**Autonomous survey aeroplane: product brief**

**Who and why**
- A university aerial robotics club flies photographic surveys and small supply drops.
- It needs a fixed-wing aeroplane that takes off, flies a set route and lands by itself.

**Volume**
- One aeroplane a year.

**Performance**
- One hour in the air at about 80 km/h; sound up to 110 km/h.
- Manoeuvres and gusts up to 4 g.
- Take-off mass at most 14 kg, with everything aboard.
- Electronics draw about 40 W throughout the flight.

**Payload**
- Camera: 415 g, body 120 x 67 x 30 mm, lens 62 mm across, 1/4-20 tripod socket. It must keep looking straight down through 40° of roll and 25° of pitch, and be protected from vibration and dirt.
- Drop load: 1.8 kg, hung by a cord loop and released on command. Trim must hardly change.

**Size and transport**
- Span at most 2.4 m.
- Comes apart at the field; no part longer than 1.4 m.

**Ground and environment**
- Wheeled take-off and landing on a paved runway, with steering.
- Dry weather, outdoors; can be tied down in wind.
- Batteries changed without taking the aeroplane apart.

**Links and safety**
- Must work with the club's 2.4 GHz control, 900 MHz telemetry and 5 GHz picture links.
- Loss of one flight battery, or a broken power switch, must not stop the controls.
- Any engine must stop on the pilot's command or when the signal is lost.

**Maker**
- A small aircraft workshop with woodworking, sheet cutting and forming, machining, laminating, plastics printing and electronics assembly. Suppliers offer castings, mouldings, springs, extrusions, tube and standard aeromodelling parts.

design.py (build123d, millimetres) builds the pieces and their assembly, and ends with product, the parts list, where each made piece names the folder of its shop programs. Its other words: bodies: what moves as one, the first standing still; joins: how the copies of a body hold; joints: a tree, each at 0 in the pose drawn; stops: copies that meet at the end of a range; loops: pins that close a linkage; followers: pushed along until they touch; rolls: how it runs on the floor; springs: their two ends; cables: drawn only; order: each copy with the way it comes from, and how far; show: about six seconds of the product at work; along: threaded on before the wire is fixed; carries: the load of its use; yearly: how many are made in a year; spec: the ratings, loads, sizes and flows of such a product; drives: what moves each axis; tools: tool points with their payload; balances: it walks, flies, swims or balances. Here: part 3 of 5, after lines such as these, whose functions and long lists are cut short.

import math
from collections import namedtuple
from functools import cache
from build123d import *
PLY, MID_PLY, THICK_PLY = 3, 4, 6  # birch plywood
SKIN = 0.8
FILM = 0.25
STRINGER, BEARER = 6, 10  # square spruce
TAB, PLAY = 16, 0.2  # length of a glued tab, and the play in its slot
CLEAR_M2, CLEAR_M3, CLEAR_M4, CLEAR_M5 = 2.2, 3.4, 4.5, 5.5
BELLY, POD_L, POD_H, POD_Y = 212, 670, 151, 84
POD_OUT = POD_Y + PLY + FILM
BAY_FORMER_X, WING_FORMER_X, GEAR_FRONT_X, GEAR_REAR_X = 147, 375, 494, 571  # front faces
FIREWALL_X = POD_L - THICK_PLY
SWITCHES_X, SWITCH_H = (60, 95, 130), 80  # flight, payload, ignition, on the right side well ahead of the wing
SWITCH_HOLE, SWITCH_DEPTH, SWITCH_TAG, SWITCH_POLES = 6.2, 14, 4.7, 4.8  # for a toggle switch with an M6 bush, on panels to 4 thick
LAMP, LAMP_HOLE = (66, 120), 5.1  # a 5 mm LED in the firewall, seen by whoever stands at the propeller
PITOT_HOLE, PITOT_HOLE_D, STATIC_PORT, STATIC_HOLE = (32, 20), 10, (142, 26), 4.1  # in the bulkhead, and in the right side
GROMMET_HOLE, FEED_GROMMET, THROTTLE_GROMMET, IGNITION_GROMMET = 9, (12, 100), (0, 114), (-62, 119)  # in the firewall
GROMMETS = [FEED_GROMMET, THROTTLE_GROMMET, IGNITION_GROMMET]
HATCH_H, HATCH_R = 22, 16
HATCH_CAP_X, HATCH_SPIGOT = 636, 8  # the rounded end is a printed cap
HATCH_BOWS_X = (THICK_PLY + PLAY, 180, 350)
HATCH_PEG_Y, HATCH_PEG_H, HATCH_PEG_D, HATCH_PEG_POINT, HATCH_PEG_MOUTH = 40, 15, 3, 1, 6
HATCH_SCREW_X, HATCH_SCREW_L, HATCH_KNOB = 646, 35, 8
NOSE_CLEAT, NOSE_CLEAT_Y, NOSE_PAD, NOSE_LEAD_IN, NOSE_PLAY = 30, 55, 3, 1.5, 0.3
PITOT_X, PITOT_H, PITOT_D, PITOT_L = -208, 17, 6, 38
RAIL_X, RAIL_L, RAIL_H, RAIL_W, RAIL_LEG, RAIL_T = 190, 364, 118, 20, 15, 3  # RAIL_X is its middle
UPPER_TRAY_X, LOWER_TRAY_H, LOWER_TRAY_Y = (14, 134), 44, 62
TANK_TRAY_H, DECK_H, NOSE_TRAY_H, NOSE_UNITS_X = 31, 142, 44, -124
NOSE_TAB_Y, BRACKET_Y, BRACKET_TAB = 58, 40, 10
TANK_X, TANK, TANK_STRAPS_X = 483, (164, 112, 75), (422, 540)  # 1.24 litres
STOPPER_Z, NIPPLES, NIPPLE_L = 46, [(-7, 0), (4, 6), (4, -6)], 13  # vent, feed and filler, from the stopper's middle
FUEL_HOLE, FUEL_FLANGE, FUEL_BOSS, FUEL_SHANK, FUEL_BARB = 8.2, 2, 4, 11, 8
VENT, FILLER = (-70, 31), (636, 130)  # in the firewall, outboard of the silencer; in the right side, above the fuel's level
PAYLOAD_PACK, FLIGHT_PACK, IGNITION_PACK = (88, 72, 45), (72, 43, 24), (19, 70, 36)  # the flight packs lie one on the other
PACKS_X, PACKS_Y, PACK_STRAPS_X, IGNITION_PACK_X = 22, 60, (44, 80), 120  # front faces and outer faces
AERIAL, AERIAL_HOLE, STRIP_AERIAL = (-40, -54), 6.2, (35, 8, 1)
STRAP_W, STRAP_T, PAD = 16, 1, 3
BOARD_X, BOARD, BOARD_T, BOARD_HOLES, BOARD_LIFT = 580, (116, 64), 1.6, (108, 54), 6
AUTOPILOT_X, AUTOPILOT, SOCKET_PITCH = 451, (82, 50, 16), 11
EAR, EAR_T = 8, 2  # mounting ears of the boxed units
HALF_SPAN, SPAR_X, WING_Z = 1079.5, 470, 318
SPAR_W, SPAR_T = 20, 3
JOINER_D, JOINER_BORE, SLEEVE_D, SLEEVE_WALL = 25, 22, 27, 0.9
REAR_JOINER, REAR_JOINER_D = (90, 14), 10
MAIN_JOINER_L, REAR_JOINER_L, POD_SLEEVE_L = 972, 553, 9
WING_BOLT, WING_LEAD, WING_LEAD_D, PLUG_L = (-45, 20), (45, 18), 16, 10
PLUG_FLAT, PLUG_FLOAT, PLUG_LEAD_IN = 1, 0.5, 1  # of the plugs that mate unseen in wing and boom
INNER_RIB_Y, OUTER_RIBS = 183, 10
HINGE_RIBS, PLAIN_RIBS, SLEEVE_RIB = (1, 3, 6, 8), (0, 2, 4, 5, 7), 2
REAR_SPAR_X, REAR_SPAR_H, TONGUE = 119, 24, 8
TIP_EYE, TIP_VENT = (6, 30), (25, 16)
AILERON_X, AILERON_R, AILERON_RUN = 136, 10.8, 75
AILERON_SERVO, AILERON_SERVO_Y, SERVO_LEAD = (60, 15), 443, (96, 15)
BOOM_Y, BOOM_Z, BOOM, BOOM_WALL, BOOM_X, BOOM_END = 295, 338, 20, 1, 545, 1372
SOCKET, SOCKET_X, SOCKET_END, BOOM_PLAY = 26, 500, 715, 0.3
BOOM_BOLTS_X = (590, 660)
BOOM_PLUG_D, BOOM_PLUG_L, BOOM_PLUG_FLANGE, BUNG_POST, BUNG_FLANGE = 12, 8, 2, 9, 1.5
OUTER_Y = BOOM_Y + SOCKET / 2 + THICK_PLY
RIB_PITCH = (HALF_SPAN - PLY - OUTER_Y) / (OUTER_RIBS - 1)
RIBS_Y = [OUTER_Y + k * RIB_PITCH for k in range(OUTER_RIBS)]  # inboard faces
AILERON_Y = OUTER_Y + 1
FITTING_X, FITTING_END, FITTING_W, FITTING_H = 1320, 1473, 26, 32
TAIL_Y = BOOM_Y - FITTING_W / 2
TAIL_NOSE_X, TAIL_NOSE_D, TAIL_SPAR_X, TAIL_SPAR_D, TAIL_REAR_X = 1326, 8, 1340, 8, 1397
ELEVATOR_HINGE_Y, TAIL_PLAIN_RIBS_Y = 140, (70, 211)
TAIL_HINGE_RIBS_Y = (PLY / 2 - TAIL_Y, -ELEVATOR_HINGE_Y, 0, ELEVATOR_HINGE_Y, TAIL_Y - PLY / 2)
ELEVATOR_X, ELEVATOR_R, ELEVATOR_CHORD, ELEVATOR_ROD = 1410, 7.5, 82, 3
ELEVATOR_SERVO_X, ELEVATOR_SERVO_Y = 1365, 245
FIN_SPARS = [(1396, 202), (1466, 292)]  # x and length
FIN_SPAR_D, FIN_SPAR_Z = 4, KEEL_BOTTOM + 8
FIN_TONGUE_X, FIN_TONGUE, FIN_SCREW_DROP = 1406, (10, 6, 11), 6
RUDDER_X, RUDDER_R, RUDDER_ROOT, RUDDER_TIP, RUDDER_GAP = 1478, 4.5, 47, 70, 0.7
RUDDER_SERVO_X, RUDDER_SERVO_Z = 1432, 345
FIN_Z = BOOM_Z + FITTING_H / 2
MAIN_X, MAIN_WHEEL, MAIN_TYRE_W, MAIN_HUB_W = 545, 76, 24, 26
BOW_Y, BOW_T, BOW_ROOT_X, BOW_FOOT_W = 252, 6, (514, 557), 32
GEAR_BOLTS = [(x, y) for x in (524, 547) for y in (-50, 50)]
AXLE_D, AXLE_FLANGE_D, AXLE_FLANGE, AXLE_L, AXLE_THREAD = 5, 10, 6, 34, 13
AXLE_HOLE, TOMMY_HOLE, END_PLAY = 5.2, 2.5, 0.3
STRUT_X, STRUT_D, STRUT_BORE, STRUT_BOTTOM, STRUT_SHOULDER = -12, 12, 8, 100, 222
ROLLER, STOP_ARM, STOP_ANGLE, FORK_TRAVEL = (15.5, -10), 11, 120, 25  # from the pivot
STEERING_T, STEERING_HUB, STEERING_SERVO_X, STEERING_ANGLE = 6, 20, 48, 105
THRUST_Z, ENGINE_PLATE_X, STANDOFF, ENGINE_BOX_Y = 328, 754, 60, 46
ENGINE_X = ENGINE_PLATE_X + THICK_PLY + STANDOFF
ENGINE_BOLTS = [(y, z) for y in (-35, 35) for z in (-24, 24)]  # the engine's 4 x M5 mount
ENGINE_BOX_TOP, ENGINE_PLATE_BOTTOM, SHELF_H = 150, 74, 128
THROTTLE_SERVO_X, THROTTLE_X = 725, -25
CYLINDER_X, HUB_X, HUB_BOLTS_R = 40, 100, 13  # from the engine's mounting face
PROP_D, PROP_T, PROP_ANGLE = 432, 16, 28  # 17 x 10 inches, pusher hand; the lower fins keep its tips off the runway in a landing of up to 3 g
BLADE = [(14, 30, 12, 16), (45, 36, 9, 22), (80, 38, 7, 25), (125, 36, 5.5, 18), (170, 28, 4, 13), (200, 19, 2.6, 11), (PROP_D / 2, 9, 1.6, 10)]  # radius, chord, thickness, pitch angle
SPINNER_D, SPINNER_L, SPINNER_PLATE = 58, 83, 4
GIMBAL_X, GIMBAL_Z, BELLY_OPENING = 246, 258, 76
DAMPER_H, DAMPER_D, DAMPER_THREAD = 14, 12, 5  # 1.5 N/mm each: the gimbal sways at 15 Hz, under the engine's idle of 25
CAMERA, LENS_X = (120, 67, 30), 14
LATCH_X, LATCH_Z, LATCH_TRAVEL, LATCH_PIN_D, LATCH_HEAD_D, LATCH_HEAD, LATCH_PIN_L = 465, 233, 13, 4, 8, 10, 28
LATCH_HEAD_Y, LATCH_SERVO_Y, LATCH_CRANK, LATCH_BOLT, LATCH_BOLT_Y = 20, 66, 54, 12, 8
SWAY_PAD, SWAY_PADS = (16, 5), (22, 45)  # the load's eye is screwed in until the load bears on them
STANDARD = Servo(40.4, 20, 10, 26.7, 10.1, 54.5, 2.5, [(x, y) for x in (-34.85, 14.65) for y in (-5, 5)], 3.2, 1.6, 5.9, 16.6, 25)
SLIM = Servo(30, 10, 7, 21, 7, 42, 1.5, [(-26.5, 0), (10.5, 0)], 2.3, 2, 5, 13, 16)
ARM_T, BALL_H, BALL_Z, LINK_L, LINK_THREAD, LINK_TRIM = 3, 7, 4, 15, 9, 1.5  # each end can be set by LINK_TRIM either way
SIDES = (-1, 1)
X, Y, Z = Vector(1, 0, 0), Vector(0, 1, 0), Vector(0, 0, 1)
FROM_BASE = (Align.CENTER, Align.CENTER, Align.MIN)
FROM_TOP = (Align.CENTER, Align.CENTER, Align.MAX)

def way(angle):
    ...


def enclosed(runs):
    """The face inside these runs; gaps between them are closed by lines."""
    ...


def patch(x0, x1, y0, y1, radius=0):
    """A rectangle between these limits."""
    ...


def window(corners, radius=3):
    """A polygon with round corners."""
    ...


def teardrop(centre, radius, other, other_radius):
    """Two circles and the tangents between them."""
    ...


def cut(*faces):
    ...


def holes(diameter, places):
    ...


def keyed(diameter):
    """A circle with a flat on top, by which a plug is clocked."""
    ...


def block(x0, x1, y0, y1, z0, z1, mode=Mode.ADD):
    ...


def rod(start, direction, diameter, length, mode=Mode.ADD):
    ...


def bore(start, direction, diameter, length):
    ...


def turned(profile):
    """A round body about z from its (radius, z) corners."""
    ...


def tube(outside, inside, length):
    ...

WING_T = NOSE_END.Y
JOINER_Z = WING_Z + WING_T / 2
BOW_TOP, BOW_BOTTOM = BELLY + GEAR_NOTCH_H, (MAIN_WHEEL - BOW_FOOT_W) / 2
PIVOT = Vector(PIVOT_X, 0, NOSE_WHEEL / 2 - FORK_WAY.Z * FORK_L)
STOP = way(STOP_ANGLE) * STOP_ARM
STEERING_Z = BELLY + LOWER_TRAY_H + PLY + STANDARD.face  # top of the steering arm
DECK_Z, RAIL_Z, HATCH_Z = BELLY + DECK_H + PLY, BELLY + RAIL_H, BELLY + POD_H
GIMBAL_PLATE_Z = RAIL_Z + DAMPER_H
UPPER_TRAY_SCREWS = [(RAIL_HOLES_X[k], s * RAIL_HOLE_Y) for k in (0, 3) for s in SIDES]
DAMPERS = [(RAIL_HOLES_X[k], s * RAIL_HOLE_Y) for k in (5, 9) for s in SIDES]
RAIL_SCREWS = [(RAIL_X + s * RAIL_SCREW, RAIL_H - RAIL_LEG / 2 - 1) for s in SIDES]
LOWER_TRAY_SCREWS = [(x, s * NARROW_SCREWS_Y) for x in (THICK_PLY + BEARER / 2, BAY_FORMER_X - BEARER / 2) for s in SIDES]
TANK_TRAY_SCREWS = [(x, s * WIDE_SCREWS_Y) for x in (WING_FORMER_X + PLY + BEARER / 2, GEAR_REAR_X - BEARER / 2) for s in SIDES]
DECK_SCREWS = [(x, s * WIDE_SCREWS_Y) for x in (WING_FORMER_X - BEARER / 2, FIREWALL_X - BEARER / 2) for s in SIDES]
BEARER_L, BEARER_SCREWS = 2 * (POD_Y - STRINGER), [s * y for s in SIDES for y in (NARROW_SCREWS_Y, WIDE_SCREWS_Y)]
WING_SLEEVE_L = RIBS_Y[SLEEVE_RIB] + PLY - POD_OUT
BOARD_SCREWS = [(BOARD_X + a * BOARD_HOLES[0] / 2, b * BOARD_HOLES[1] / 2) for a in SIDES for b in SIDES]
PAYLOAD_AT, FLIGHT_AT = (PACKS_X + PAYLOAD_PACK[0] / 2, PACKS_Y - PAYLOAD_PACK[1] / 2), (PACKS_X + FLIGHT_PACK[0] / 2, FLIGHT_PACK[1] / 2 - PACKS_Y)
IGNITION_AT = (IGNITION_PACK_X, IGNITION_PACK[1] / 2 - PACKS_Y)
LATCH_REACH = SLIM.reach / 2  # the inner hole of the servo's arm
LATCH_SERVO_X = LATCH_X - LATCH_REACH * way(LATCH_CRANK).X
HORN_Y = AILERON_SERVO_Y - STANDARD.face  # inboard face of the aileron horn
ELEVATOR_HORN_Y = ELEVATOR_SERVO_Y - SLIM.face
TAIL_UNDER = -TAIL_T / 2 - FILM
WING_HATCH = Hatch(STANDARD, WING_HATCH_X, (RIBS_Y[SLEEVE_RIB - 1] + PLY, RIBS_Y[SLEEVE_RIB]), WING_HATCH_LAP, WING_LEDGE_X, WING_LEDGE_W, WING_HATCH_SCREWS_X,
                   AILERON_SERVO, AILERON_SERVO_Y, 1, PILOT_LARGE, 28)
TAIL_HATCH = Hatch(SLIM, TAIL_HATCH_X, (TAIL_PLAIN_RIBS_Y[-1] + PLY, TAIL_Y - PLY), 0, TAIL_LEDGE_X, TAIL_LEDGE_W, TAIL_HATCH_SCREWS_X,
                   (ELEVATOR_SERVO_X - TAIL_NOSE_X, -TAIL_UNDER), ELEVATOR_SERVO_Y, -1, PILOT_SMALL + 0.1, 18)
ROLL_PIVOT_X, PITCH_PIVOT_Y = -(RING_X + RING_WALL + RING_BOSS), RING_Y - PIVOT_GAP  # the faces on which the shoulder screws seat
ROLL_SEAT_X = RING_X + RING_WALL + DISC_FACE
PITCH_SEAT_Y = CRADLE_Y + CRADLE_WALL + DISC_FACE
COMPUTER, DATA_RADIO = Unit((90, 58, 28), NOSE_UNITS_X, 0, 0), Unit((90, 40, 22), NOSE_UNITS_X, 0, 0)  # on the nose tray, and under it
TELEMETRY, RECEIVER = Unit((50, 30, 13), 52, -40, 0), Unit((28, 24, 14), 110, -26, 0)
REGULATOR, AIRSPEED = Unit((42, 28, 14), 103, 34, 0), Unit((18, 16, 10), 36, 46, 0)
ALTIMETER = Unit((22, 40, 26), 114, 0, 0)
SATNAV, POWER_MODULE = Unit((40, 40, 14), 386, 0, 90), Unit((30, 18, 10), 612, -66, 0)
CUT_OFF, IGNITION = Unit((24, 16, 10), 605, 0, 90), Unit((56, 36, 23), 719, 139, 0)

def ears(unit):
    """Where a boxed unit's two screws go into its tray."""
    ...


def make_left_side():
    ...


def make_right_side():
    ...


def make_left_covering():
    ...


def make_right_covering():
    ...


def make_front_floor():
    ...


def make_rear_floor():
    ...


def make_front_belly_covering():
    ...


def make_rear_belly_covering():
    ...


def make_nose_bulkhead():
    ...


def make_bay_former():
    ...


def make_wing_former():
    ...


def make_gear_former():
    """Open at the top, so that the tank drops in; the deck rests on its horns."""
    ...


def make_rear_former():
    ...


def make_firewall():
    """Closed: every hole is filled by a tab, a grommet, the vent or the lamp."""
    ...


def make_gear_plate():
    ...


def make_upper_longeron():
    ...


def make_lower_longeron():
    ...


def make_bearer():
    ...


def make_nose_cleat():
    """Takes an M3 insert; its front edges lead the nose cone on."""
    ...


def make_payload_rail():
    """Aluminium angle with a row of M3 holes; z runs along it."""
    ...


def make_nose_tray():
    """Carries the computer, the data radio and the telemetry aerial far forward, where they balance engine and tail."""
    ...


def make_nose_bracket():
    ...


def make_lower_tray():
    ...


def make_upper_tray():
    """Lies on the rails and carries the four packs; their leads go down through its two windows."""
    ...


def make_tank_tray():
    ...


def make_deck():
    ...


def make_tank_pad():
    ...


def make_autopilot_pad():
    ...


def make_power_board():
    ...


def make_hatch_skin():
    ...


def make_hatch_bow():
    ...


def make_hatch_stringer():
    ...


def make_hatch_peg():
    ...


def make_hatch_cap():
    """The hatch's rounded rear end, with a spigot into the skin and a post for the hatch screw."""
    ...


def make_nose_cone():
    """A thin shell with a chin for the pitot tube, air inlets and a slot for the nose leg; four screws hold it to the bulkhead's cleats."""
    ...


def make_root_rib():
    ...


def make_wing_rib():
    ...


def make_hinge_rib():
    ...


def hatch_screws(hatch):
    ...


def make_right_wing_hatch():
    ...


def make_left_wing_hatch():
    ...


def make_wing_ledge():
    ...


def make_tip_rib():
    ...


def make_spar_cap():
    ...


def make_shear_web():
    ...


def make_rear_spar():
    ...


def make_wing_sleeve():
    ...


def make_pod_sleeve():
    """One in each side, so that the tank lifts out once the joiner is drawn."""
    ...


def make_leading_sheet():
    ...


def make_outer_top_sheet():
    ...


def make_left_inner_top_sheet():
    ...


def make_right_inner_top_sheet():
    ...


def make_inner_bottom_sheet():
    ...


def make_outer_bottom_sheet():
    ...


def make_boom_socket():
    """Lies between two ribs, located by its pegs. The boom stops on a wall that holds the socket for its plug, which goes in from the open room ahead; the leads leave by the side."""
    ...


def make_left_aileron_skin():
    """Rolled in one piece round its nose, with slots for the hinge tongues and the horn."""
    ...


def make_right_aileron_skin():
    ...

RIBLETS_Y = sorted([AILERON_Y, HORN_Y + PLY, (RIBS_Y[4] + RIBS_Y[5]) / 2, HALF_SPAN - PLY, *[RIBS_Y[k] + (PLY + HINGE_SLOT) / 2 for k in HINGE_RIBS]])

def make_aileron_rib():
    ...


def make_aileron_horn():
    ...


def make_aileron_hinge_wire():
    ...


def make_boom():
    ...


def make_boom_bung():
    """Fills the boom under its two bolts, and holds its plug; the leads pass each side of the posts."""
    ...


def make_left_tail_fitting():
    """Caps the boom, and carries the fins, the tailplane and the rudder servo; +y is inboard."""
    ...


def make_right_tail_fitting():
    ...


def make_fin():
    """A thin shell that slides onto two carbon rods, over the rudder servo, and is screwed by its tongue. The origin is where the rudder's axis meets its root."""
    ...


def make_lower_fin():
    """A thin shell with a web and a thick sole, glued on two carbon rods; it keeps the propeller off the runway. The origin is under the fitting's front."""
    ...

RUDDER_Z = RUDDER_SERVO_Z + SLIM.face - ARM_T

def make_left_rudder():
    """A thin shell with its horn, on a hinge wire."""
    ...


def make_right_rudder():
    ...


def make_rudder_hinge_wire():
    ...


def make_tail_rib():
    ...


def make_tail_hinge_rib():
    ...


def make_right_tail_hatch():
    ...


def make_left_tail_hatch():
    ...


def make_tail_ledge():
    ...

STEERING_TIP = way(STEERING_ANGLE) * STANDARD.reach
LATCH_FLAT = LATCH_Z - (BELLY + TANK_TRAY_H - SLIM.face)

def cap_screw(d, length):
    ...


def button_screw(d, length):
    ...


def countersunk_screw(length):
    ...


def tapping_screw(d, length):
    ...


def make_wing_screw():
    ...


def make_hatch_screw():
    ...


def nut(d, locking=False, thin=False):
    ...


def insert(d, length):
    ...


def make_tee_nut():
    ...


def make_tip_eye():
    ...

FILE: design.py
def make_engine_crankcase():
    """35 cc two-stroke, cylinder down. x runs aft from its mounting face along the crankshaft."""
    with BuildPart() as engine:
        with BuildSketch(Plane.YZ):
            for y, z in ENGINE_BOLTS:
                add(teardrop((0, 0), 20, (y, z), 6.5))
            holes(5.3, ENGINE_BOLTS)
        extrude(amount=6)
        add(turned([(0, 6), (26, 6), (26, 62), (18, 70), (15, 87), (7.55, 87), (7.55, 66), (0, 66)]).rotate(Axis.Y, 90))
        rod((CYLINDER_X, 0, -20), -Z, 42, 68)
        block(CYLINDER_X - 23, CYLINDER_X + 23, -23, 23, -32, -18)
        for k in range(10):
            with BuildSketch(Plane.XY.offset(-38 - 5.5 * k)):
                add(patch(CYLINDER_X - 28, CYLINDER_X + 30, -27, 27, 12))
            extrude(amount=-2)
        block(2, CYLINDER_X, -14, 14, -76, -60)  # exhaust port
        rod((CYLINDER_X, 0, -86), -Z, 14, 8)  # spark plug
        block(72, 84, -20, -12, -5, 5)  # Hall sensor
    return engine.part


def make_engine_crankshaft():
    with BuildPart() as shaft:
        add(turned([(0, -33.9), (7.5, -33.9), (7.5, -12.5), (19, -12.5), (19, 0), (5, 0), (5, 34), (2, 34), (2, 16), (0, 16)]))
        with PolarLocations(HUB_BOLTS_R, 4, 45):
            Hole(2, 12.5)
    return shaft.part


def make_carburettor():
    with BuildPart() as carburettor:
        block(-38, -12, -16, 16, -16, 16)
        fillet(carburettor.edges().filter_by(Axis.X), 4)
        rod((0, 0, 0), -X, 30, 12)
        rod((-38, 0, 0), -X, 24, 6)
        rod((THROTTLE_X, 0, 16), Z, 8, 8.8)
        rod((-36, 12, -12), -X, 4, 8)  # fuel nipple
        bore((-44, 0, 0), X, 15, 12)
        bore((THROTTLE_X, 0, 25), -Z, 4.1, 14)
    return carburettor.part


THROTTLE_Z = BELLY + SHELF_H + PLY + SLIM.face


def make_throttle_lever():
    with BuildPart() as lever:
        with BuildSketch(Plane.XY.offset(-ARM_T)):
            add(teardrop((0, 0), 4.5, (0, SLIM.reach), 3))
            holes(2, [(0, SLIM.reach)])
        extrude(amount=ARM_T)
        rod((0, 0, 0), -Z, 4, 16.9)
    return lever.part


def make_silencer():
    with BuildPart() as silencer:
        block(-48, 2, -40, 40, -100, -56)
        fillet(silencer.edges(), 7)
        for s in SIDES:
            rod((-27, s * 27, -90), -Z, 15, 58)
            rod((-27, s * 27, -98), -Z, 18, 7)  # collar
            bore((-27, s * 27, -148), Z, 13, 46)
    return silencer.part


def make_plug_cap():
    with BuildPart() as cap:
        rod((0, 0, 0), -Z, 17, 16)
        fillet(cap.edges().sort_by(Axis.Z)[0], 4)
        rod((0, 0, -9), -Y, 10, 16)
    return cap.part


def make_propeller():
    with BuildPart() as propeller:
        Cylinder(22, PROP_T)
        for turn in (0, 180):
            sections = []
            for radius, chord, thickness, pitch in BLADE:
                with BuildSketch(mode=Mode.PRIVATE) as section:
                    Ellipse(chord / 2, thickness / 2, rotation=-pitch)
                sections.append(Rot(0, 0, turn) * (Plane.YZ.offset(radius) * section.face()))
            loft(sections)
        Hole(5.05)
        with PolarLocations(HUB_BOLTS_R, 4, 45):
            Hole(2.1)
    return propeller.part


def hub_disc(diameter, thickness):
    with BuildPart() as disc:
        add(tube(diameter, 10.1, thickness))
        with PolarLocations(HUB_BOLTS_R, 4, 45):
            Hole(2.1)
    return disc.part


def make_spinner_cone():
    r = SPINNER_D / 2
    with BuildPart() as cone:
        with BuildSketch(Plane.XZ):
            add(enclosed([[Vector(r, 0), Vector(0.77 * r, SPINNER_L / 2), Vector(5, SPINNER_L)], [Vector(3.7, SPINNER_L), Vector(3.7, SPINNER_L - 7)],
                          [Vector(2.1, SPINNER_L - 7), Vector(2.1, SPINNER_L - 12)], [Vector(9, SPINNER_L - 12), Vector(0.77 * r - 1.5, SPINNER_L / 2), Vector(r - 1.5, 0)]]))
        revolve(axis=Axis.Z)
        block(-r - 1, r + 1, -18, 18, 0, PROP_T + 2, Mode.SUBTRACT)
    return cone.part


def rounded_box(size, radius):
    with BuildPart() as box:
        Box(*size, align=FROM_BASE)
        fillet(box.edges(), radius)
    return box.part


def make_fuel_tank():
    """Its stopper faces forward, so that the clunk lies aft, where the fuel runs in a climb."""
    with BuildPart() as tank:
        add(rounded_box(TANK, 12))
        with BuildPart(mode=Mode.SUBTRACT):
            with Locations((0, 0, 1.2)):
                add(rounded_box([v - 2.4 for v in TANK], 11))
        rod((1 - TANK[0] / 2, 0, STOPPER_Z), -X, 28, 8)  # stopper, with feed, vent and filler tubes; the clunk line and the vent's riser inside are left off
        for y, z in NIPPLES:
            rod((-TANK[0] / 2, y, STOPPER_Z + z), -X, 4, NIPPLE_L)
            bore((2 - TANK[0] / 2, y, STOPPER_Z + z), -X, 3, 16)
    return tank.part


def strap(width, height):
    """A hook-and-loop strap, closed round a load and its tray."""
    with BuildPart() as loop:
        with BuildSketch(Plane.YZ):
            add(patch(-width / 2 - STRAP_T, width / 2 + STRAP_T, -STRAP_T, height + STRAP_T, STRAP_T))
            cut(patch(-width / 2, width / 2, 0, height))
        extrude(amount=STRAP_W / 2, both=True)
    return loop.part


def boxed(unit):
    """A bought box with two screw ears and a row of sockets at each end."""
    length, width, height = unit.size
    with BuildPart() as box:
        Box(length, width, height, align=FROM_BASE)
        fillet(box.edges().filter_by(Axis.Z), 2)
        with BuildSketch():
            SlotOverall(length + 2 * EAR, EAR)
            holes(CLEAR_M2, [(s * (length + EAR) / 2, 0) for s in SIDES])
        extrude(amount=EAR_T)
        for s in SIDES:
            block(s * (length / 2 - 1), s * length / 2, 3 - width / 2, width / 2 - 3, 4.5, min(height - 1, 13), Mode.SUBTRACT)
    return box.part


def make_flight_computer():
    with BuildPart() as computer:
        add(boxed(COMPUTER))
        with Locations((0, 0, COMPUTER.size[2])):
            with GridLocations(0, 6, 1, 8):
                Box(60, 3, 16, mode=Mode.SUBTRACT)  # cooling fins
    return computer.part


def make_laser_altimeter():
    with BuildPart() as altimeter:
        add(boxed(ALTIMETER))
        for s in SIDES:
            rod((0, s * 10, ALTIMETER.size[2]), Z, 18, 13)
            bore((0, s * 10, ALTIMETER.size[2] + 11), Z, 15, 2)
    return altimeter.part


def make_autopilot():
    with BuildPart() as autopilot:
        Box(*AUTOPILOT, align=FROM_BASE)
        fillet(autopilot.edges().filter_by(Axis.Z), 4)
        for s in SIDES:
            with Locations((0, s * AUTOPILOT[1] / 2, 8)):
                with GridLocations(SOCKET_PITCH, 0, 7, 1):
                    Box(9, 2, 6, mode=Mode.SUBTRACT)  # sockets
    return autopilot.part


def make_camera():
    length, height, depth = CAMERA
    with BuildPart() as camera:
        Box(length, height, depth)
        fillet(camera.edges().filter_by(Axis.Z), 5)
        with BuildSketch(Plane.XY.offset(-depth / 2)):
            add(patch(-length / 2, 26 - length / 2, -height / 2, height / 2, 5))  # grip
        extrude(amount=-13)
        rod((LENS_X, 0, -depth / 2), -Z, 62, 21)
        bore((LENS_X, 0, -depth / 2 - 21), Z, 34, 2)
        bore((LENS_X, height / 2, 0), -Y, 6.35, 6)
    return camera.part


def make_damper_foot():
    return turned([(0, -5), (1.5, -5), (1.5, 0), (DAMPER_D / 2, 0), (DAMPER_D / 2, 1), (0, 1)])


DAMPER_BOSS = DAMPER_H - DAMPER_THREAD - 0.5


def make_damper_rubber():
    return turned([(0, 1), (DAMPER_D / 2, 1), (DAMPER_D / 2, DAMPER_H - 1), (2.5, DAMPER_H - 1), (2.5, DAMPER_BOSS), (0, DAMPER_BOSS)])


def make_damper_head():
    return turned([(0, DAMPER_BOSS), (2.5, DAMPER_BOSS), (2.5, DAMPER_H - 1), (DAMPER_D / 2, DAMPER_H - 1), (DAMPER_D / 2, DAMPER_H), (1.5, DAMPER_H),
                   (1.5, DAMPER_H - DAMPER_THREAD), (0, DAMPER_H - DAMPER_THREAD)])


def make_engine_standoff():
    """Its foot spreads the bolt's pull over the plywood."""
    return turned([(2.65, 0), (7.5, 0), (7.5, 2), (5, 6), (5, STANDOFF), (2.65, STANDOFF)])


FUEL_OUT, FUEL_IN = FUEL_FLANGE + FUEL_BARB, FUEL_SHANK + FUEL_BARB


def bulkhead_fitting(boss):
    """M8 x 1 through the wall, with a barb at each end; a boss outside is threaded for a cap."""
    def barb(root, way_out):
        return [(4, root), (1.8, root), (1.8, root + way_out * 4), (2.2, root + way_out * 4), (1.6, root + way_out * FUEL_BARB), (1.25, root + way_out * FUEL_BARB)]

    return turned([*barb(-FUEL_SHANK, -1)[::-1], (4, 0), (6, 0), (6, FUEL_FLANGE), *([(4, FUEL_FLANGE)] if boss else []), *barb(FUEL_FLANGE + boss, 1)])


def make_fuel_fitting():
    return bulkhead_fitting(0)


def make_filler():
    return bulkhead_fitting(FUEL_BOSS)


def make_filler_cap():
    """Screws onto the filler and seals on its flange."""
    depth = FUEL_BOSS + FUEL_BARB + 0.5
    return turned([(4, 0), (6, 0), (6, depth), (5, depth + 1), (0, depth + 1), (0, depth), (3, depth), (3, FUEL_BOSS + 1.5), (4, FUEL_BOSS + 1.5)])


def make_static_port():
    wall = PLY + FILM
    return turned([(0.5, 0.5), (3.5, 0.5), (4, 0), (2, 0), (2, -wall), (1, -wall), (1, -10), (0.5, -10)])


def make_telemetry_aerial():
    """A quarter-wave whip on a stud; the coax leaves its foot."""
    return turned([(0, -8), (3, -8), (3, 0), (5, 0), (5, 10), (2.5, 14), (1.5, 93), (0, 93)])


def make_sway_pad():
    return turned([(0, 0), (SWAY_PAD[0] / 2, 0), (SWAY_PAD[0] / 2 - 1.3, -SWAY_PAD[1]), (0, -SWAY_PAD[1])])


def make_grommet():
    """Pushed in from behind; its tapered lip springs out inside the firewall."""
    waist, inside = GROMMET_HOLE / 2, 2.6
    return turned([(inside, 1.5), (6, 1.5), (6, 0), (waist, 0), (waist, -THICK_PLY), (waist + 0.6, -THICK_PLY), (waist - 0.3, -THICK_PLY - 2.5), (inside, -THICK_PLY - 2.5)])


def plug_nose(width, height, play=0):
    """The section of a plug's nose, which goes in one way up."""
    x, y = width / 2 + play, height / 2 + play
    return window([(-x, -y), (x, -y), (x - 1, y), (1 - x, y)], 1.2 + play)


def blind_plug(diameter, length, nose, reach):
    with BuildPart() as plug:
        extrude(keyed(diameter), amount=length)
        extrude(plug_nose(*nose), amount=-reach)
        chamfer(plug.edges().group_by(Axis.Z)[0], PLUG_LEAD_IN)
    return plug.part


def blind_socket(diameter, length, flange, flange_t, nose, reach):
    """Its mouth lies on z = 0, and its flange behind the wall."""
    with BuildPart() as socket:
        extrude(keyed(diameter), amount=-length)
        rod(Z * -length, -Z, flange, flange_t)
        extrude(plug_nose(*nose, PLUG_FLOAT), amount=-reach - 0.5, mode=Mode.SUBTRACT)
        chamfer(socket.faces().sort_by(Axis.Z)[-1].inner_wires()[0].edges(), PLUG_LEAD_IN / 2)
    return socket.part


BOOM_NOSE, WING_NOSE = ((7.6, 5), 5.5), ((10, 7), 6.5)


def make_boom_lead_socket():
    """Six poles; the boom's plug mates as the boom slides home."""
    return blind_socket(BOOM_PLUG_D, BOOM_PLUG_L, 15, BOOM_PLUG_FLANGE, *BOOM_NOSE)


def make_boom_plug():
    return blind_plug(BOOM_PLUG_D, BOOM_PLUG_L, *BOOM_NOSE)


def make_wing_socket():
    """Nine poles; the plug in the wing's root mates as the wing slides home."""
    return blind_socket(WING_LEAD_D, PLY, 19, 7, *WING_NOSE)


def make_wing_plug():
    return blind_plug(WING_LEAD_D, PLUG_L, *WING_NOSE)


def make_toggle_switch():
    """Its lever, drawn in the middle place, must be pulled out before it moves. The case's face lies on z = 0."""
    with BuildPart() as switch:
        Box(13.2, 12.2, 9.7, align=FROM_TOP)
        with GridLocations(SWITCH_TAG, SWITCH_POLES, 3, 2):
            Box(0.8, 2, SWITCH_DEPTH, align=FROM_TOP)
        Cylinder(3, 9, align=FROM_BASE)
        Cylinder(1.2, 13, align=FROM_BASE)
        with Locations((0, 0, 11)):
            Cone(1.8, 2.4, 8, align=FROM_BASE)
    return switch.part


def make_ignition_lamp():
    with BuildPart() as lamp:
        add(turned([(0, 0), (2.9, 0), (2.9, 1), (2.5, 1), (2.5, 6.1), (1.8, 7.9), (0, 8.6)]))
        Box(3, 0.5, 4, align=FROM_TOP)
    return lamp.part


# ---------------------------------------------------------------- places

def at(origin, z_dir=Z, x_dir=None):
    return Plane(origin, x_dir=x_dir, z_dir=z_dir).location


def across(x, z=BELLY):
    """For a former: its x is the aeroplane's y, and its thickness runs aft."""
    return at((x, 0, z), X, Y)


def along(side, inner, thickness, x=0, z=BELLY):
    """For a side or a rib that lies from inner to inner + thickness off the middle."""
    return at((x, inner + thickness if side > 0 else -inner, z), -Y, X)


def in_wing(side, inner, thickness):
    return along(side, inner, thickness, SPAR_X, WING_Z)


def in_aileron(side, inner, thickness):
    return along(side, inner, thickness, AILERON_AXIS.X, AILERON_AXIS.Z)


def in_tail(y):
    return at((TAIL_NOSE_X, y + PLY / 2, BOOM_Z), -Y, X)


def wing_point(side, y, place):
    return Vector(SPAR_X + place[0], side * y, WING_Z + place[1])


def under_wing(side):
    return at((SPAR_X, 0, WING_Z + SKIN * (side < 0)), Z * side, X)


def ledges(hatch, origin):
    """The places of a hatch's two ledges on the left, then on the right."""
    return [at(origin + (0, s * y, SKIN + THICK_PLY * (s * inward < 0)), Z * s * inward, X) for s in SIDES for y, inward in zip(hatch.bay, (1, -1))]


def under_hatch(hatch, origin):
    return [at(origin + (x, s * y, 0), -Z) for s in SIDES for x, y in hatch_screws(hatch)]


WING_ORIGIN, TAIL_ORIGIN = Vector(SPAR_X, 0, WING_Z), Vector(TAIL_NOSE_X, 0, BOOM_Z + TAIL_UNDER)
AILERON_AXIS = wing_point(0, 0, (AILERON_X, AILERON_R))
GIMBAL = Vector(GIMBAL_X, 0, GIMBAL_Z)
ENGINE = Vector(ENGINE_X, 0, THRUST_Z)
HUB = at(ENGINE + X * HUB_X, X, Y.rotate(Axis.X, PROP_ANGLE))
ROOT_RIBS_Y = (POD_OUT, INNER_RIB_Y, BOOM_Y - SOCKET / 2 - THICK_PLY, BOOM_Y + SOCKET / 2)
MAIN_WHEELS = [Vector(MAIN_X, s * (BOW_Y + AXLE_FLANGE + END_PLAY + MAIN_HUB_W / 2), MAIN_WHEEL / 2) for s in SIDES]
COLLARS = [at(wheel + Y * s * (MAIN_HUB_W / 2 + END_PLAY), Y * s, -Z) for wheel, s in zip(MAIN_WHEELS, SIDES)]
FORK_PINS = [PIVOT + Vector(p[0], 0, p[1]) for p in ((0, 0), ROLLER, tuple(STOP))]
BEARERS = [(x, h - BEARER / 2) for screws, h in ((LOWER_TRAY_SCREWS, LOWER_TRAY_H), (TANK_TRAY_SCREWS, TANK_TRAY_H), (DECK_SCREWS, DECK_H)) for x, _ in screws[::2]]
NOSE_SCREWS = [(Vector(-BEARER / 2, s * NOSE_CLEAT_Y, BELLY + h), out) for h, out in ((0, -Z), (POD_H + HATCH_H, Z)) for s in SIDES]
BATTERY_Z, NOSE_Z, TANK_Z, LOWER_Z = RAIL_Z + MID_PLY, BELLY + NOSE_TRAY_H + MID_PLY, BELLY + TANK_TRAY_H + PLY, BELLY + LOWER_TRAY_H + PLY
BOOM_PLUGS = [at((BOOM_X, s * BOOM_Y, BOOM_Z), X, Y) for s in SIDES]
FUEL_FITTINGS = [(at((POD_L, VENT[0], BELLY + VENT[1]), X), THICK_PLY), (at((FILLER[0], POD_OUT, BELLY + FILLER[1]), Y), PLY + FILM)]  # place and wall
SWITCHES = [at((x, POD_Y, BELLY + SWITCH_H), Y, X) for x in SWITCHES_X]
GIMBAL_PIVOTS = [at(GIMBAL + X * ROLL_PIVOT_X, -X), at(GIMBAL + Y * PITCH_PIVOT_Y, Y)]
STRIP_AERIALS = [at((BAY_FORMER_X, -77, 275), -X, Z), Pos(116, -70, BELLY + PLY)]  # one upright and one lying
HUB_BOLTS = [way(45 + 90 * k) * HUB_BOLTS_R for k in range(4)]


def on_tray(unit, z, up=Z):
    return at((unit.x, unit.y, z), up, way(unit.turn))


UNITS = {"Telemetry radio": (TELEMETRY, on_tray(TELEMETRY, LOWER_Z)), "Pilot receiver": (RECEIVER, on_tray(RECEIVER, LOWER_Z)),
         "Payload regulator": (REGULATOR, on_tray(REGULATOR, LOWER_Z)), "Airspeed sensor": (AIRSPEED, on_tray(AIRSPEED, LOWER_Z)),
         "Laser altimeter": (ALTIMETER, on_tray(ALTIMETER, LOWER_Z - PLY, -Z)), "Satellite receiver": (SATNAV, on_tray(SATNAV, DECK_Z)),
         "Autopilot supply": (POWER_MODULE, on_tray(POWER_MODULE, DECK_Z)), "Ignition cut-off": (CUT_OFF, on_tray(CUT_OFF, DECK_Z - PLY, -Z)),
         "Ignition box": (IGNITION, at((IGNITION.x, -ENGINE_BOX_Y - MID_PLY, BELLY + IGNITION.y), -Y, X))}

# A link: its servo's kind and seat, the ways of the output, the case and the arm, the far ball's seat, and the arm's hole if not the outer one
Link = namedtuple("Link", "joint servo seat out case arm far horn reach", defaults=[None])
LINKS = [
    *[Link(f"{name} aileron", STANDARD, wing_point(s, AILERON_SERVO_Y, AILERON_SERVO), Y * -s, X, -Z, AILERON_AXIS + (0, s * HORN_Y, -STANDARD.reach), True) for name, s in zip(("left", "right"), SIDES)],
    Link("steering", STANDARD, Vector(STEERING_SERVO_X, 0, LOWER_Z), Z, -X, way(STEERING_ANGLE), STEERING_TIP + (STRUT_X, 0, STEERING_Z), False),
    *[Link(f"{name} elevator", SLIM, Vector(ELEVATOR_SERVO_X, s * ELEVATOR_SERVO_Y, BOOM_Z), Y * -s, -X, -Z, Vector(ELEVATOR_X, s * ELEVATOR_HORN_Y, BOOM_Z - SLIM.reach), True) for name, s in zip(("left", "right"), SIDES)],
    *[Link(f"{name} rudder", SLIM, Vector(RUDDER_SERVO_X, s * BOOM_Y, RUDDER_SERVO_Z), Z, -X, Y * s, Vector(RUDDER_X, s * (BOOM_Y + SLIM.reach), RUDDER_Z + ARM_T), True) for name, s in zip(("left", "right"), SIDES)],
    Link("throttle", SLIM, Vector(THROTTLE_SERVO_X, 0, THROTTLE_Z - SLIM.face), Z, X, Y, Vector(ENGINE_X + THROTTLE_X, SLIM.reach, THROTTLE_Z), False),
    Link("drop latch", SLIM, Vector(LATCH_SERVO_X, LATCH_SERVO_Y, TANK_Z - PLY), -Z, -X, way(-LATCH_CRANK), Vector(LATCH_X, LATCH_HEAD_Y + LATCH_HEAD / 2, LATCH_Z - LATCH_FLAT), False, LATCH_REACH),
]
STANDARD_LINKS, SLIM_LINKS, HORN_LINKS = LINKS[:3], LINKS[3:], [link for link in LINKS if link.horn]
MOUNTS = {"Aileron servo": LINKS[0:2], "Steering servo": LINKS[2:3], "Tail servo": LINKS[3:7], "Slim servo": LINKS[7:9]}
BOLTED = ("Steering servo", "Slim servo")  # through plywood, with nuts; the others are screwed into nylon
GIMBAL_SERVOS = [at(GIMBAL + X * ROLL_SEAT_X, -X, -Z), at(GIMBAL - Y * PITCH_SEAT_Y, Y, -X)]
PUSHRODS = {"Aileron": LINKS[0:2], "Steering": LINKS[2:3], "Elevator": LINKS[3:5], "Rudder": LINKS[5:7], "Throttle": LINKS[7:8], "Latch": LINKS[8:9]}


def near(link):
    """The seat of the ball on the servo's arm."""
    return link.seat + link.out * link.servo.face + link.arm * (link.reach or link.servo.reach)

def ear_screws(links):
    return [at(link.seat, link.out, link.case) * Pos(*hole, link.servo.ear_t) for link in links for hole in link.servo.holes]


def ear_nuts(links):
    return [at(link.seat, link.out, link.case) * at((*hole, -PLY), -Z) for link in links for hole in link.servo.holes]


def rod_length(link):
    return math.floor((link.far - near(link)).length) - round(2 * (LINK_L - LINK_THREAD + LINK_TRIM))


def pushrods(name):
    placed = []
    for link in PUSHRODS[name]:
        run = (link.far - near(link)).normalized()
        placed.append(at((link.far + near(link)) / 2 + link.out * BALL_Z - run * rod_length(link) / 2, run) * Pos(0, 0, rod_length(link)) * threaded_rod(rod_length(link)))
    return placed


@cache
def threaded_rod(length):
    return turned([(0, 0), (1.5, 0), (1.5, -length), (0, -length)])


LINK_ENDS = [at(a, link.out, b - a) for link in LINKS for a, b in ((near(link), link.far), (link.far, near(link)))]
TAPPED_ENDS = [(link, end) for link in LINKS for end in ([near(link)] if link.horn else [near(link), link.far])]


def copies(piece, places):
    return [place * piece for place in places]


if __name__ == "__main__":
    small_screw, large_screw = tapping_screw(2.2, 6.5), tapping_screw(2.9, 9.5)
    assembly = Compound(children=[
        Pos(0, 0, BELLY) * make_front_floor(),  # Front floor-1
        Pos(0, 0, BELLY) * make_rear_floor(),  # Rear floor-1
        across(0) * make_nose_bulkhead(),  # Nose bulkhead-1
        across(BAY_FORMER_X) * make_bay_former(),  # Bay former-1
        across(WING_FORMER_X) * make_wing_former(),  # Wing former-1
        across(GEAR_FRONT_X) * make_gear_former(),  # Gear former-1
        across(GEAR_REAR_X) * make_rear_former(),  # Rear former-1
        across(FIREWALL_X) * make_firewall(),  # Firewall-1
        Pos(0, 0, BOW_TOP) * make_gear_plate(),  # Gear plate-1
        along(-1, POD_Y, PLY) * make_left_side(),  # Left side-1
        along(1, POD_Y, PLY) * make_right_side(),  # Right side-1
        along(-1, POD_Y + PLY, FILM) * make_left_covering(),  # Left covering-1
        along(1, POD_Y + PLY, FILM) * make_right_covering(),  # Right covering-1
        Pos(0, 0, BELLY - FILM) * make_front_belly_covering(),  # Front belly covering-1
        Pos(0, 0, BELLY - FILM) * make_rear_belly_covering(),  # Rear belly covering-1
        *copies(make_upper_longeron(), [at((THICK_PLY, s * (POD_Y - STRINGER / 2), HATCH_Z - STRINGER / 2), X, Y) for s in SIDES]),  # Upper longeron
        *copies(make_lower_longeron(), [at((THICK_PLY, s * (POD_Y - STRINGER / 2), BELLY + PLY + STRINGER / 2), X, Y) for s in SIDES]),  # Lower longeron
        *copies(make_bearer(), [at((x, BEARER_L / 2, BELLY + h), -Y, X) for x, h in BEARERS]),  # Bearer
        *copies(make_nose_cleat(), [at(p - out * (NOSE_PAD + BEARER / 2) + Y * NOSE_CLEAT / 2, -Y, X) for p, out in NOSE_SCREWS]),  # Nose cleat
        *copies(make_payload_rail(), [at((RAIL_X - s * RAIL_L / 2, s * POD_Y, RAIL_Z), X * s, Y * -s) for s in SIDES]),  # Payload rail
        *copies(countersunk_screw(6), [at((x, s * (POD_Y + PLY - 0.09), BELLY + h), Y * s) for s in SIDES for x, h in RAIL_SCREWS]),  # Rail screw
        *copies(make_pod_sleeve(), [along(s, POD_Y + PLY - POD_SLEEVE_L, POD_SLEEVE_L, SPAR_X, JOINER_Z) for s in SIDES]),  # Pod sleeve
        *copies(make_tee_nut(), [Pos(x, y, BOW_TOP + THICK_PLY) for x, y in GEAR_BOLTS] + [at((HATCH_SCREW_X, 0, DECK_Z - PLY), -Z)]
                + [at(wing_point(s, POD_OUT + THICK_PLY, WING_BOLT), Y * s) for s in SIDES]),  # Tee nut
        Pos(0, 0, BELLY) * make_nose_cone(),  # Nose cone-1
        *copies(insert(3, 5), [at(p - out * NOSE_PAD, out) for p, out in NOSE_SCREWS]),  # Nose insert
        *copies(button_screw(3, 8), [at(p - out * 0.2, out) for p, out in NOSE_SCREWS]),  # Nose screw
        at((PITOT_X, 0, BELLY + PITOT_H), X) * tube(PITOT_D, 2, PITOT_L),  # Pitot tube-1
        at((STATIC_PORT[0], POD_OUT, BELLY + STATIC_PORT[1]), Y) * make_static_port(),  # Static port-1

        across(0, HATCH_Z) * make_hatch_skin(),  # Hatch skin-1
        *copies(make_hatch_bow(), [across(x, HATCH_Z) for x in HATCH_BOWS_X]),  # Hatch bow
        *copies(make_hatch_stringer(), [at((HATCH_BOWS_X[0], s * (POD_OUT - SKIN - STRINGER / 2), HATCH_Z + STRINGER / 2), X, Y) for s in SIDES]),  # Hatch stringer
        *copies(make_hatch_peg(), [at((PLAY, s * HATCH_PEG_Y, HATCH_Z + HATCH_PEG_H), X) for s in SIDES]),  # Hatch peg
        Pos(HATCH_CAP_X, 0, HATCH_Z) * make_hatch_cap(),  # Hatch cap-1
        Pos(HATCH_SCREW_X, 0, HATCH_Z + HATCH_H) * make_hatch_screw(),  # Hatch screw-1

        Pos(0, 0, NOSE_Z - MID_PLY) * make_nose_tray(),  # Nose tray-1
        *copies(make_nose_bracket(), [along(s, BRACKET_Y, MID_PLY, 0, NOSE_Z - MID_PLY) for s in SIDES]),  # Nose bracket
        Pos(*PAYLOAD_AT, BATTERY_Z) * rounded_box(PAYLOAD_PACK, 3),  # Payload battery-1
        *copies(strap(PAYLOAD_PACK[1], MID_PLY + PAYLOAD_PACK[2]), [Pos(x, PAYLOAD_AT[1], RAIL_Z) for x in PACK_STRAPS_X]),  # Payload strap
        *copies(rounded_box(FLIGHT_PACK, 3), [Pos(*FLIGHT_AT, BATTERY_Z + k * FLIGHT_PACK[2]) for k in range(2)]),  # Flight battery
        *copies(strap(FLIGHT_PACK[1], MID_PLY + 2 * FLIGHT_PACK[2]), [Pos(x, FLIGHT_AT[1], RAIL_Z) for x in PACK_STRAPS_X]),  # Battery strap
        Pos(*IGNITION_AT, BATTERY_Z) * rounded_box(IGNITION_PACK, 3),  # Ignition battery-1
        Pos(*IGNITION_AT, RAIL_Z) * strap(IGNITION_PACK[1], MID_PLY + IGNITION_PACK[2]),  # Ignition strap-1
        Pos(0, 0, LOWER_Z - PLY) * make_lower_tray(),  # Lower tray-1
        Pos(0, 0, RAIL_Z) * make_upper_tray(),  # Upper tray-1
        Pos(0, 0, TANK_Z - PLY) * make_tank_tray(),  # Tank tray-1
        Pos(0, 0, DECK_Z - PLY) * make_deck(),  # Deck-1
        *copies(large_screw, [Pos(x, y, z) for screws, z in ((LOWER_TRAY_SCREWS, LOWER_Z), (TANK_TRAY_SCREWS, TANK_Z), (DECK_SCREWS, DECK_Z)) for x, y in screws]),  # Tray screw
        *copies(button_screw(3, 8), [Pos(x, y, z + MID_PLY) for screws, z in ((UPPER_TRAY_SCREWS, RAIL_Z), (DAMPERS, GIMBAL_PLATE_Z)) for x, y in screws]),  # Payload screw
        *copies(make_tank_pad(), [Pos(x, 0, TANK_Z) for x in TANK_STRAPS_X]),  # Tank pad
        Pos(TANK_X, 0, TANK_Z + PAD) * make_fuel_tank(),  # Fuel tank-1
        *copies(strap(TANK[1], PLY + PAD + TANK[2]), [Pos(x, 0, TANK_Z - PLY) for x in TANK_STRAPS_X]),  # Tank strap
        FUEL_FITTINGS[0][0] * make_fuel_fitting(),  # Fuel fitting-1
        FUEL_FITTINGS[1][0] * make_filler(),  # Filler-1
        *copies(nut(8), [place * at((0, 0, -wall), -Z) for place, wall in FUEL_FITTINGS]),  # Fuel fitting nut
        FUEL_FITTINGS[1][0] * Pos(0, 0, FUEL_FLANGE) * make_filler_cap(),  # Filler cap-1
        *copies(make_grommet(), [at((POD_L, y, BELLY + h), X) for y, h in GROMMETS]),  # Grommet
        on_tray(COMPUTER, NOSE_Z) * make_flight_computer(),  # Flight computer-1
        on_tray(DATA_RADIO, NOSE_Z - MID_PLY, -Z) * boxed(DATA_RADIO),  # Data radio-1
        *copies(cap_screw(2, 12), [Pos(x, y, NOSE_Z + EAR_T) for x, y in ears(COMPUTER)]),  # Computer screw
        *copies(nut(2), [at((x, y, NOSE_Z - MID_PLY - EAR_T), -Z) for x, y in ears(COMPUTER)]),  # Computer nut
        Pos(*AERIAL, NOSE_Z) * make_telemetry_aerial(),  # Telemetry aerial-1
        at((*AERIAL, NOSE_Z - MID_PLY), -Z) * nut(6),  # Aerial nut-1
        *copies(rounded_box(STRIP_AERIAL, 0.3), STRIP_AERIALS),  # Receiver aerial
        UNITS["Telemetry radio"][1] * boxed(TELEMETRY),  # Telemetry radio-1
        UNITS["Pilot receiver"][1] * boxed(RECEIVER),  # Pilot receiver-1
        UNITS["Payload regulator"][1] * boxed(REGULATOR),  # Payload regulator-1
        UNITS["Airspeed sensor"][1] * boxed(AIRSPEED),  # Airspeed sensor-1
        UNITS["Laser altimeter"][1] * make_laser_altimeter(),  # Laser altimeter-1
        UNITS["Satellite receiver"][1] * boxed(SATNAV),  # Satellite receiver-1
        UNITS["Autopilot supply"][1] * boxed(POWER_MODULE),  # Autopilot supply-1
        UNITS["Ignition cut-off"][1] * boxed(CUT_OFF),  # Ignition cut-off-1
        UNITS["Ignition box"][1] * boxed(IGNITION),  # Ignition box-1
        *copies(cap_screw(2, 8), [place * Pos(s * (unit.size[0] + EAR) / 2, 0, EAR_T) for unit, place in UNITS.values() for s in SIDES]),  # Unit screw
        *copies(nut(2), [place * at((s * (unit.size[0] + EAR) / 2, 0, -MID_PLY if unit is IGNITION else -PLY), -Z) for unit, place in UNITS.values() for s in SIDES]),  # Unit nut
        Pos(AUTOPILOT_X, 0, DECK_Z) * make_autopilot_pad(),  # Autopilot pad-1
        Pos(AUTOPILOT_X, 0, DECK_Z + PAD) * make_autopilot(),  # Autopilot-1
        Pos(BOARD_X, 0, DECK_Z + BOARD_LIFT) * make_power_board(),  # Power board-1
        *copies(tube(6, 3.2, BOARD_LIFT), [Pos(x, y, DECK_Z) for x, y in BOARD_SCREWS]),  # Board spacer
        *copies(button_screw(3, 16), [Pos(x, y, DECK_Z + BOARD_LIFT + BOARD_T) for x, y in BOARD_SCREWS]),  # Board screw
        *copies(nut(3, True), [at((x, y, DECK_Z - PLY), -Z) for x, y in BOARD_SCREWS]),  # Board nut
        *copies(make_toggle_switch(), SWITCHES),  # Switch
        *copies(nut(6), [place * Pos(0, 0, PLY + FILM) for place in SWITCHES]),  # Switch nut
        at((FIREWALL_X - 1, LAMP[0], BELLY + LAMP[1]), X, Y) * make_ignition_lamp(),  # Ignition lamp-1
        *copies(make_wing_socket(), [at(wing_point(s, POD_Y + PLY, WING_LEAD), Y * s, X * -s) for s in SIDES]),  # Wing socket

        along(1, -MAIN_JOINER_L / 2, MAIN_JOINER_L, SPAR_X, JOINER_Z) * tube(JOINER_D, JOINER_BORE, MAIN_JOINER_L),  # Main joiner-1
        at(wing_point(-1, REAR_JOINER_L / 2, REAR_JOINER), Y) * tube(REAR_JOINER_D, REAR_JOINER_D - 2, REAR_JOINER_L),  # Rear joiner-1
        *copies(make_wing_screw(), [at(wing_point(s, POD_Y, WING_BOLT), Y * -s) for s in SIDES]),  # Wing screw
        *copies(make_wing_plug(), [at(wing_point(s, POD_OUT, WING_LEAD), Y * s, X * -s) for s in SIDES]),  # Wing plug
        *copies(make_root_rib(), [in_wing(s, y, THICK_PLY) for s in SIDES for y in ROOT_RIBS_Y]),  # Root rib
        *copies(make_wing_rib(), [in_wing(s, RIBS_Y[k], PLY) for s in SIDES for k in PLAIN_RIBS]),  # Wing rib
        *copies(make_hinge_rib(), [in_wing(s, RIBS_Y[k], PLY) for s in SIDES for k in HINGE_RIBS]),  # Hinge rib
        *copies(make_wing_ledge(), ledges(WING_HATCH, WING_ORIGIN)),  # Wing ledge
        Pos(WING_ORIGIN) * make_left_wing_hatch(),  # Left wing hatch-1
        Pos(WING_ORIGIN) * make_right_wing_hatch(),  # Right wing hatch-1
        *copies(small_screw, under_hatch(WING_HATCH, WING_ORIGIN) + under_hatch(TAIL_HATCH, TAIL_ORIGIN)),  # Servo hatch screw
        *copies(make_tip_rib(), [in_wing(s, RIBS_Y[-1], PLY) for s in SIDES]),  # Tip rib
        *copies(make_tip_eye(), [at(wing_point(s, HALF_SPAN, TIP_EYE), Y * s, Z) for s in SIDES]),  # Tie-down eye
        *copies(nut(3, True), [at(wing_point(s, RIBS_Y[-1], TIP_EYE), Y * -s) for s in SIDES]),  # Eye nut
        *copies(make_spar_cap(), [along(s, POD_OUT, RIBS_Y[-1] - POD_OUT, SPAR_X, JOINER_Z + up * (WING_T / 2 - SKIN - SPAR_T / 2)) for s in SIDES for up in (-1, 1)]),  # Spar cap
        *copies(make_shear_web(), [at((SPAR_X - PLY / 2, s * (y + (RIB_PITCH + PLY) / 2), JOINER_Z), X, Y) for s in SIDES for y in RIBS_Y[SLEEVE_RIB:-1]]),  # Shear web
        *copies(make_rear_spar(), [at((SPAR_X + REAR_SPAR_X + PLY * (s < 0), 0, WING_Z), X * s, Y * s) for s in SIDES]),  # Rear spar
        *copies(make_wing_sleeve(), [along(s, POD_OUT, WING_SLEEVE_L, SPAR_X, JOINER_Z) for s in SIDES]),  # Wing sleeve
        *copies(make_leading_sheet(), [in_wing(s, POD_OUT, HALF_SPAN - POD_OUT) for s in SIDES]),  # Leading sheet
        *copies(make_outer_top_sheet(), [in_wing(s, OUTER_Y, HALF_SPAN - OUTER_Y) for s in SIDES]),  # Outer top sheet
        in_wing(-1, POD_OUT, 0) * make_left_inner_top_sheet(),  # Left inner top sheet-1
        in_wing(1, POD_OUT, 0) * make_right_inner_top_sheet(),  # Right inner top sheet-1
        *copies(make_inner_bottom_sheet(), [under_wing(s) for s in SIDES]),  # Inner bottom sheet
        *copies(make_outer_bottom_sheet(), [under_wing(s) for s in SIDES]),  # Outer bottom sheet
        *copies(make_boom_socket(), [in_wing(s, BOOM_Y, 0) for s in SIDES]),  # Boom socket
        *copies(make_boom_lead_socket(), BOOM_PLUGS),  # Boom lead socket
        *copies(insert(4, 6), [Pos(x, s * BOOM_Y, WING_Z + 8) for s in SIDES for x in BOOM_BOLTS_X]),  # Boom insert
        *copies(button_screw(4, 30), [Pos(x, s * BOOM_Y, BOOM_Z + SOCKET / 2) for s in SIDES for x in BOOM_BOLTS_X]),  # Boom bolt
        in_aileron(-1, AILERON_Y, 0) * make_left_aileron_skin(),  # Left aileron skin-1
        in_aileron(1, AILERON_Y, 0) * make_right_aileron_skin(),  # Right aileron skin-1
        *copies(make_aileron_rib(), [in_aileron(s, y, PLY) for s in SIDES for y in RIBLETS_Y]),  # Aileron rib
        *copies(make_aileron_horn(), [in_aileron(s, HORN_Y, PLY) for s in SIDES]),  # Aileron horn
        *copies(make_aileron_hinge_wire(), [in_aileron(s, AILERON_Y, HALF_SPAN - AILERON_Y) for s in SIDES]),  # Aileron hinge wire

        *copies(make_boom(), [Pos(BOOM_X, s * BOOM_Y, BOOM_Z) for s in SIDES]),  # Boom
        *copies(make_boom_bung(), [Pos(BOOM_X, s * BOOM_Y, BOOM_Z) for s in SIDES]),  # Boom bung
        *copies(make_boom_plug(), BOOM_PLUGS),  # Boom plug
        *copies(tube(6, 3.2, BOOM - 2 * BOOM_WALL), [at((TAIL_SPAR_X, s * BOOM_Y - BOOM / 2 + BOOM_WALL, BOOM_Z), Y) for s in SIDES]),  # Boom spacer
        Pos(FITTING_X, -BOOM_Y, BOOM_Z) * make_left_tail_fitting(),  # Left tail fitting-1
        Pos(FITTING_X, BOOM_Y, BOOM_Z) * make_right_tail_fitting(),  # Right tail fitting-1
        *copies(make_fin(), [Pos(RUDDER_X, s * BOOM_Y, FIN_Z) for s in SIDES]),  # Fin
        *copies(tapping_screw(2.9, 16), [at((FIN_TONGUE_X, s * (BOOM_Y + FITTING_W / 2), FIN_Z - FIN_SCREW_DROP), Y * s) for s in SIDES]),  # Fin screw
        *copies(make_lower_fin(), [Pos(FITTING_X, s * BOOM_Y, FIN_Z - FITTING_H) for s in SIDES]),  # Lower fin
        *copies(tube(FIN_SPAR_D, 0, FIN_SPARS[0][1]), [Pos(FIN_SPARS[0][0], s * BOOM_Y, FIN_SPAR_Z) for s in SIDES]),  # Front fin spar
        *copies(tube(FIN_SPAR_D, 0, FIN_SPARS[1][1]), [Pos(FIN_SPARS[1][0], s * BOOM_Y, FIN_SPAR_Z) for s in SIDES]),  # Rear fin spar
        Pos(RUDDER_X, -BOOM_Y, RUDDER_Z) * make_left_rudder(),  # Left rudder-1
        Pos(RUDDER_X, BOOM_Y, RUDDER_Z) * make_right_rudder(),  # Right rudder-1
        *copies(make_rudder_hinge_wire(), [Pos(RUDDER_X, s * BOOM_Y, RUDDER_Z + 1) for s in SIDES]),  # Rudder hinge wire
        *copies(make_tail_rib(), [in_tail(s * (y + PLY / 2)) for s in SIDES for y in TAIL_PLAIN_RIBS_Y]),  # Tail rib
        *copies(make_tail_hinge_rib(), [in_tail(y) for y in TAIL_HINGE_RIBS_Y]),  # Tail hinge rib
        *copies(make_tail_ledge(), ledges(TAIL_HATCH, TAIL_ORIGIN)),  # Tail ledge
        Pos(TAIL_ORIGIN) * make_left_tail_hatch(),  # Left tail hatch-1
        Pos(TAIL_ORIGIN) * make_right_tail_hatch(),  # Right tail hatch-1
        at((TAIL_SPAR_X, -TAIL_Y, BOOM_Z), Y) * tube(TAIL_SPAR_D, 6.1, 2 * TAIL_Y),  # Tail spar-1
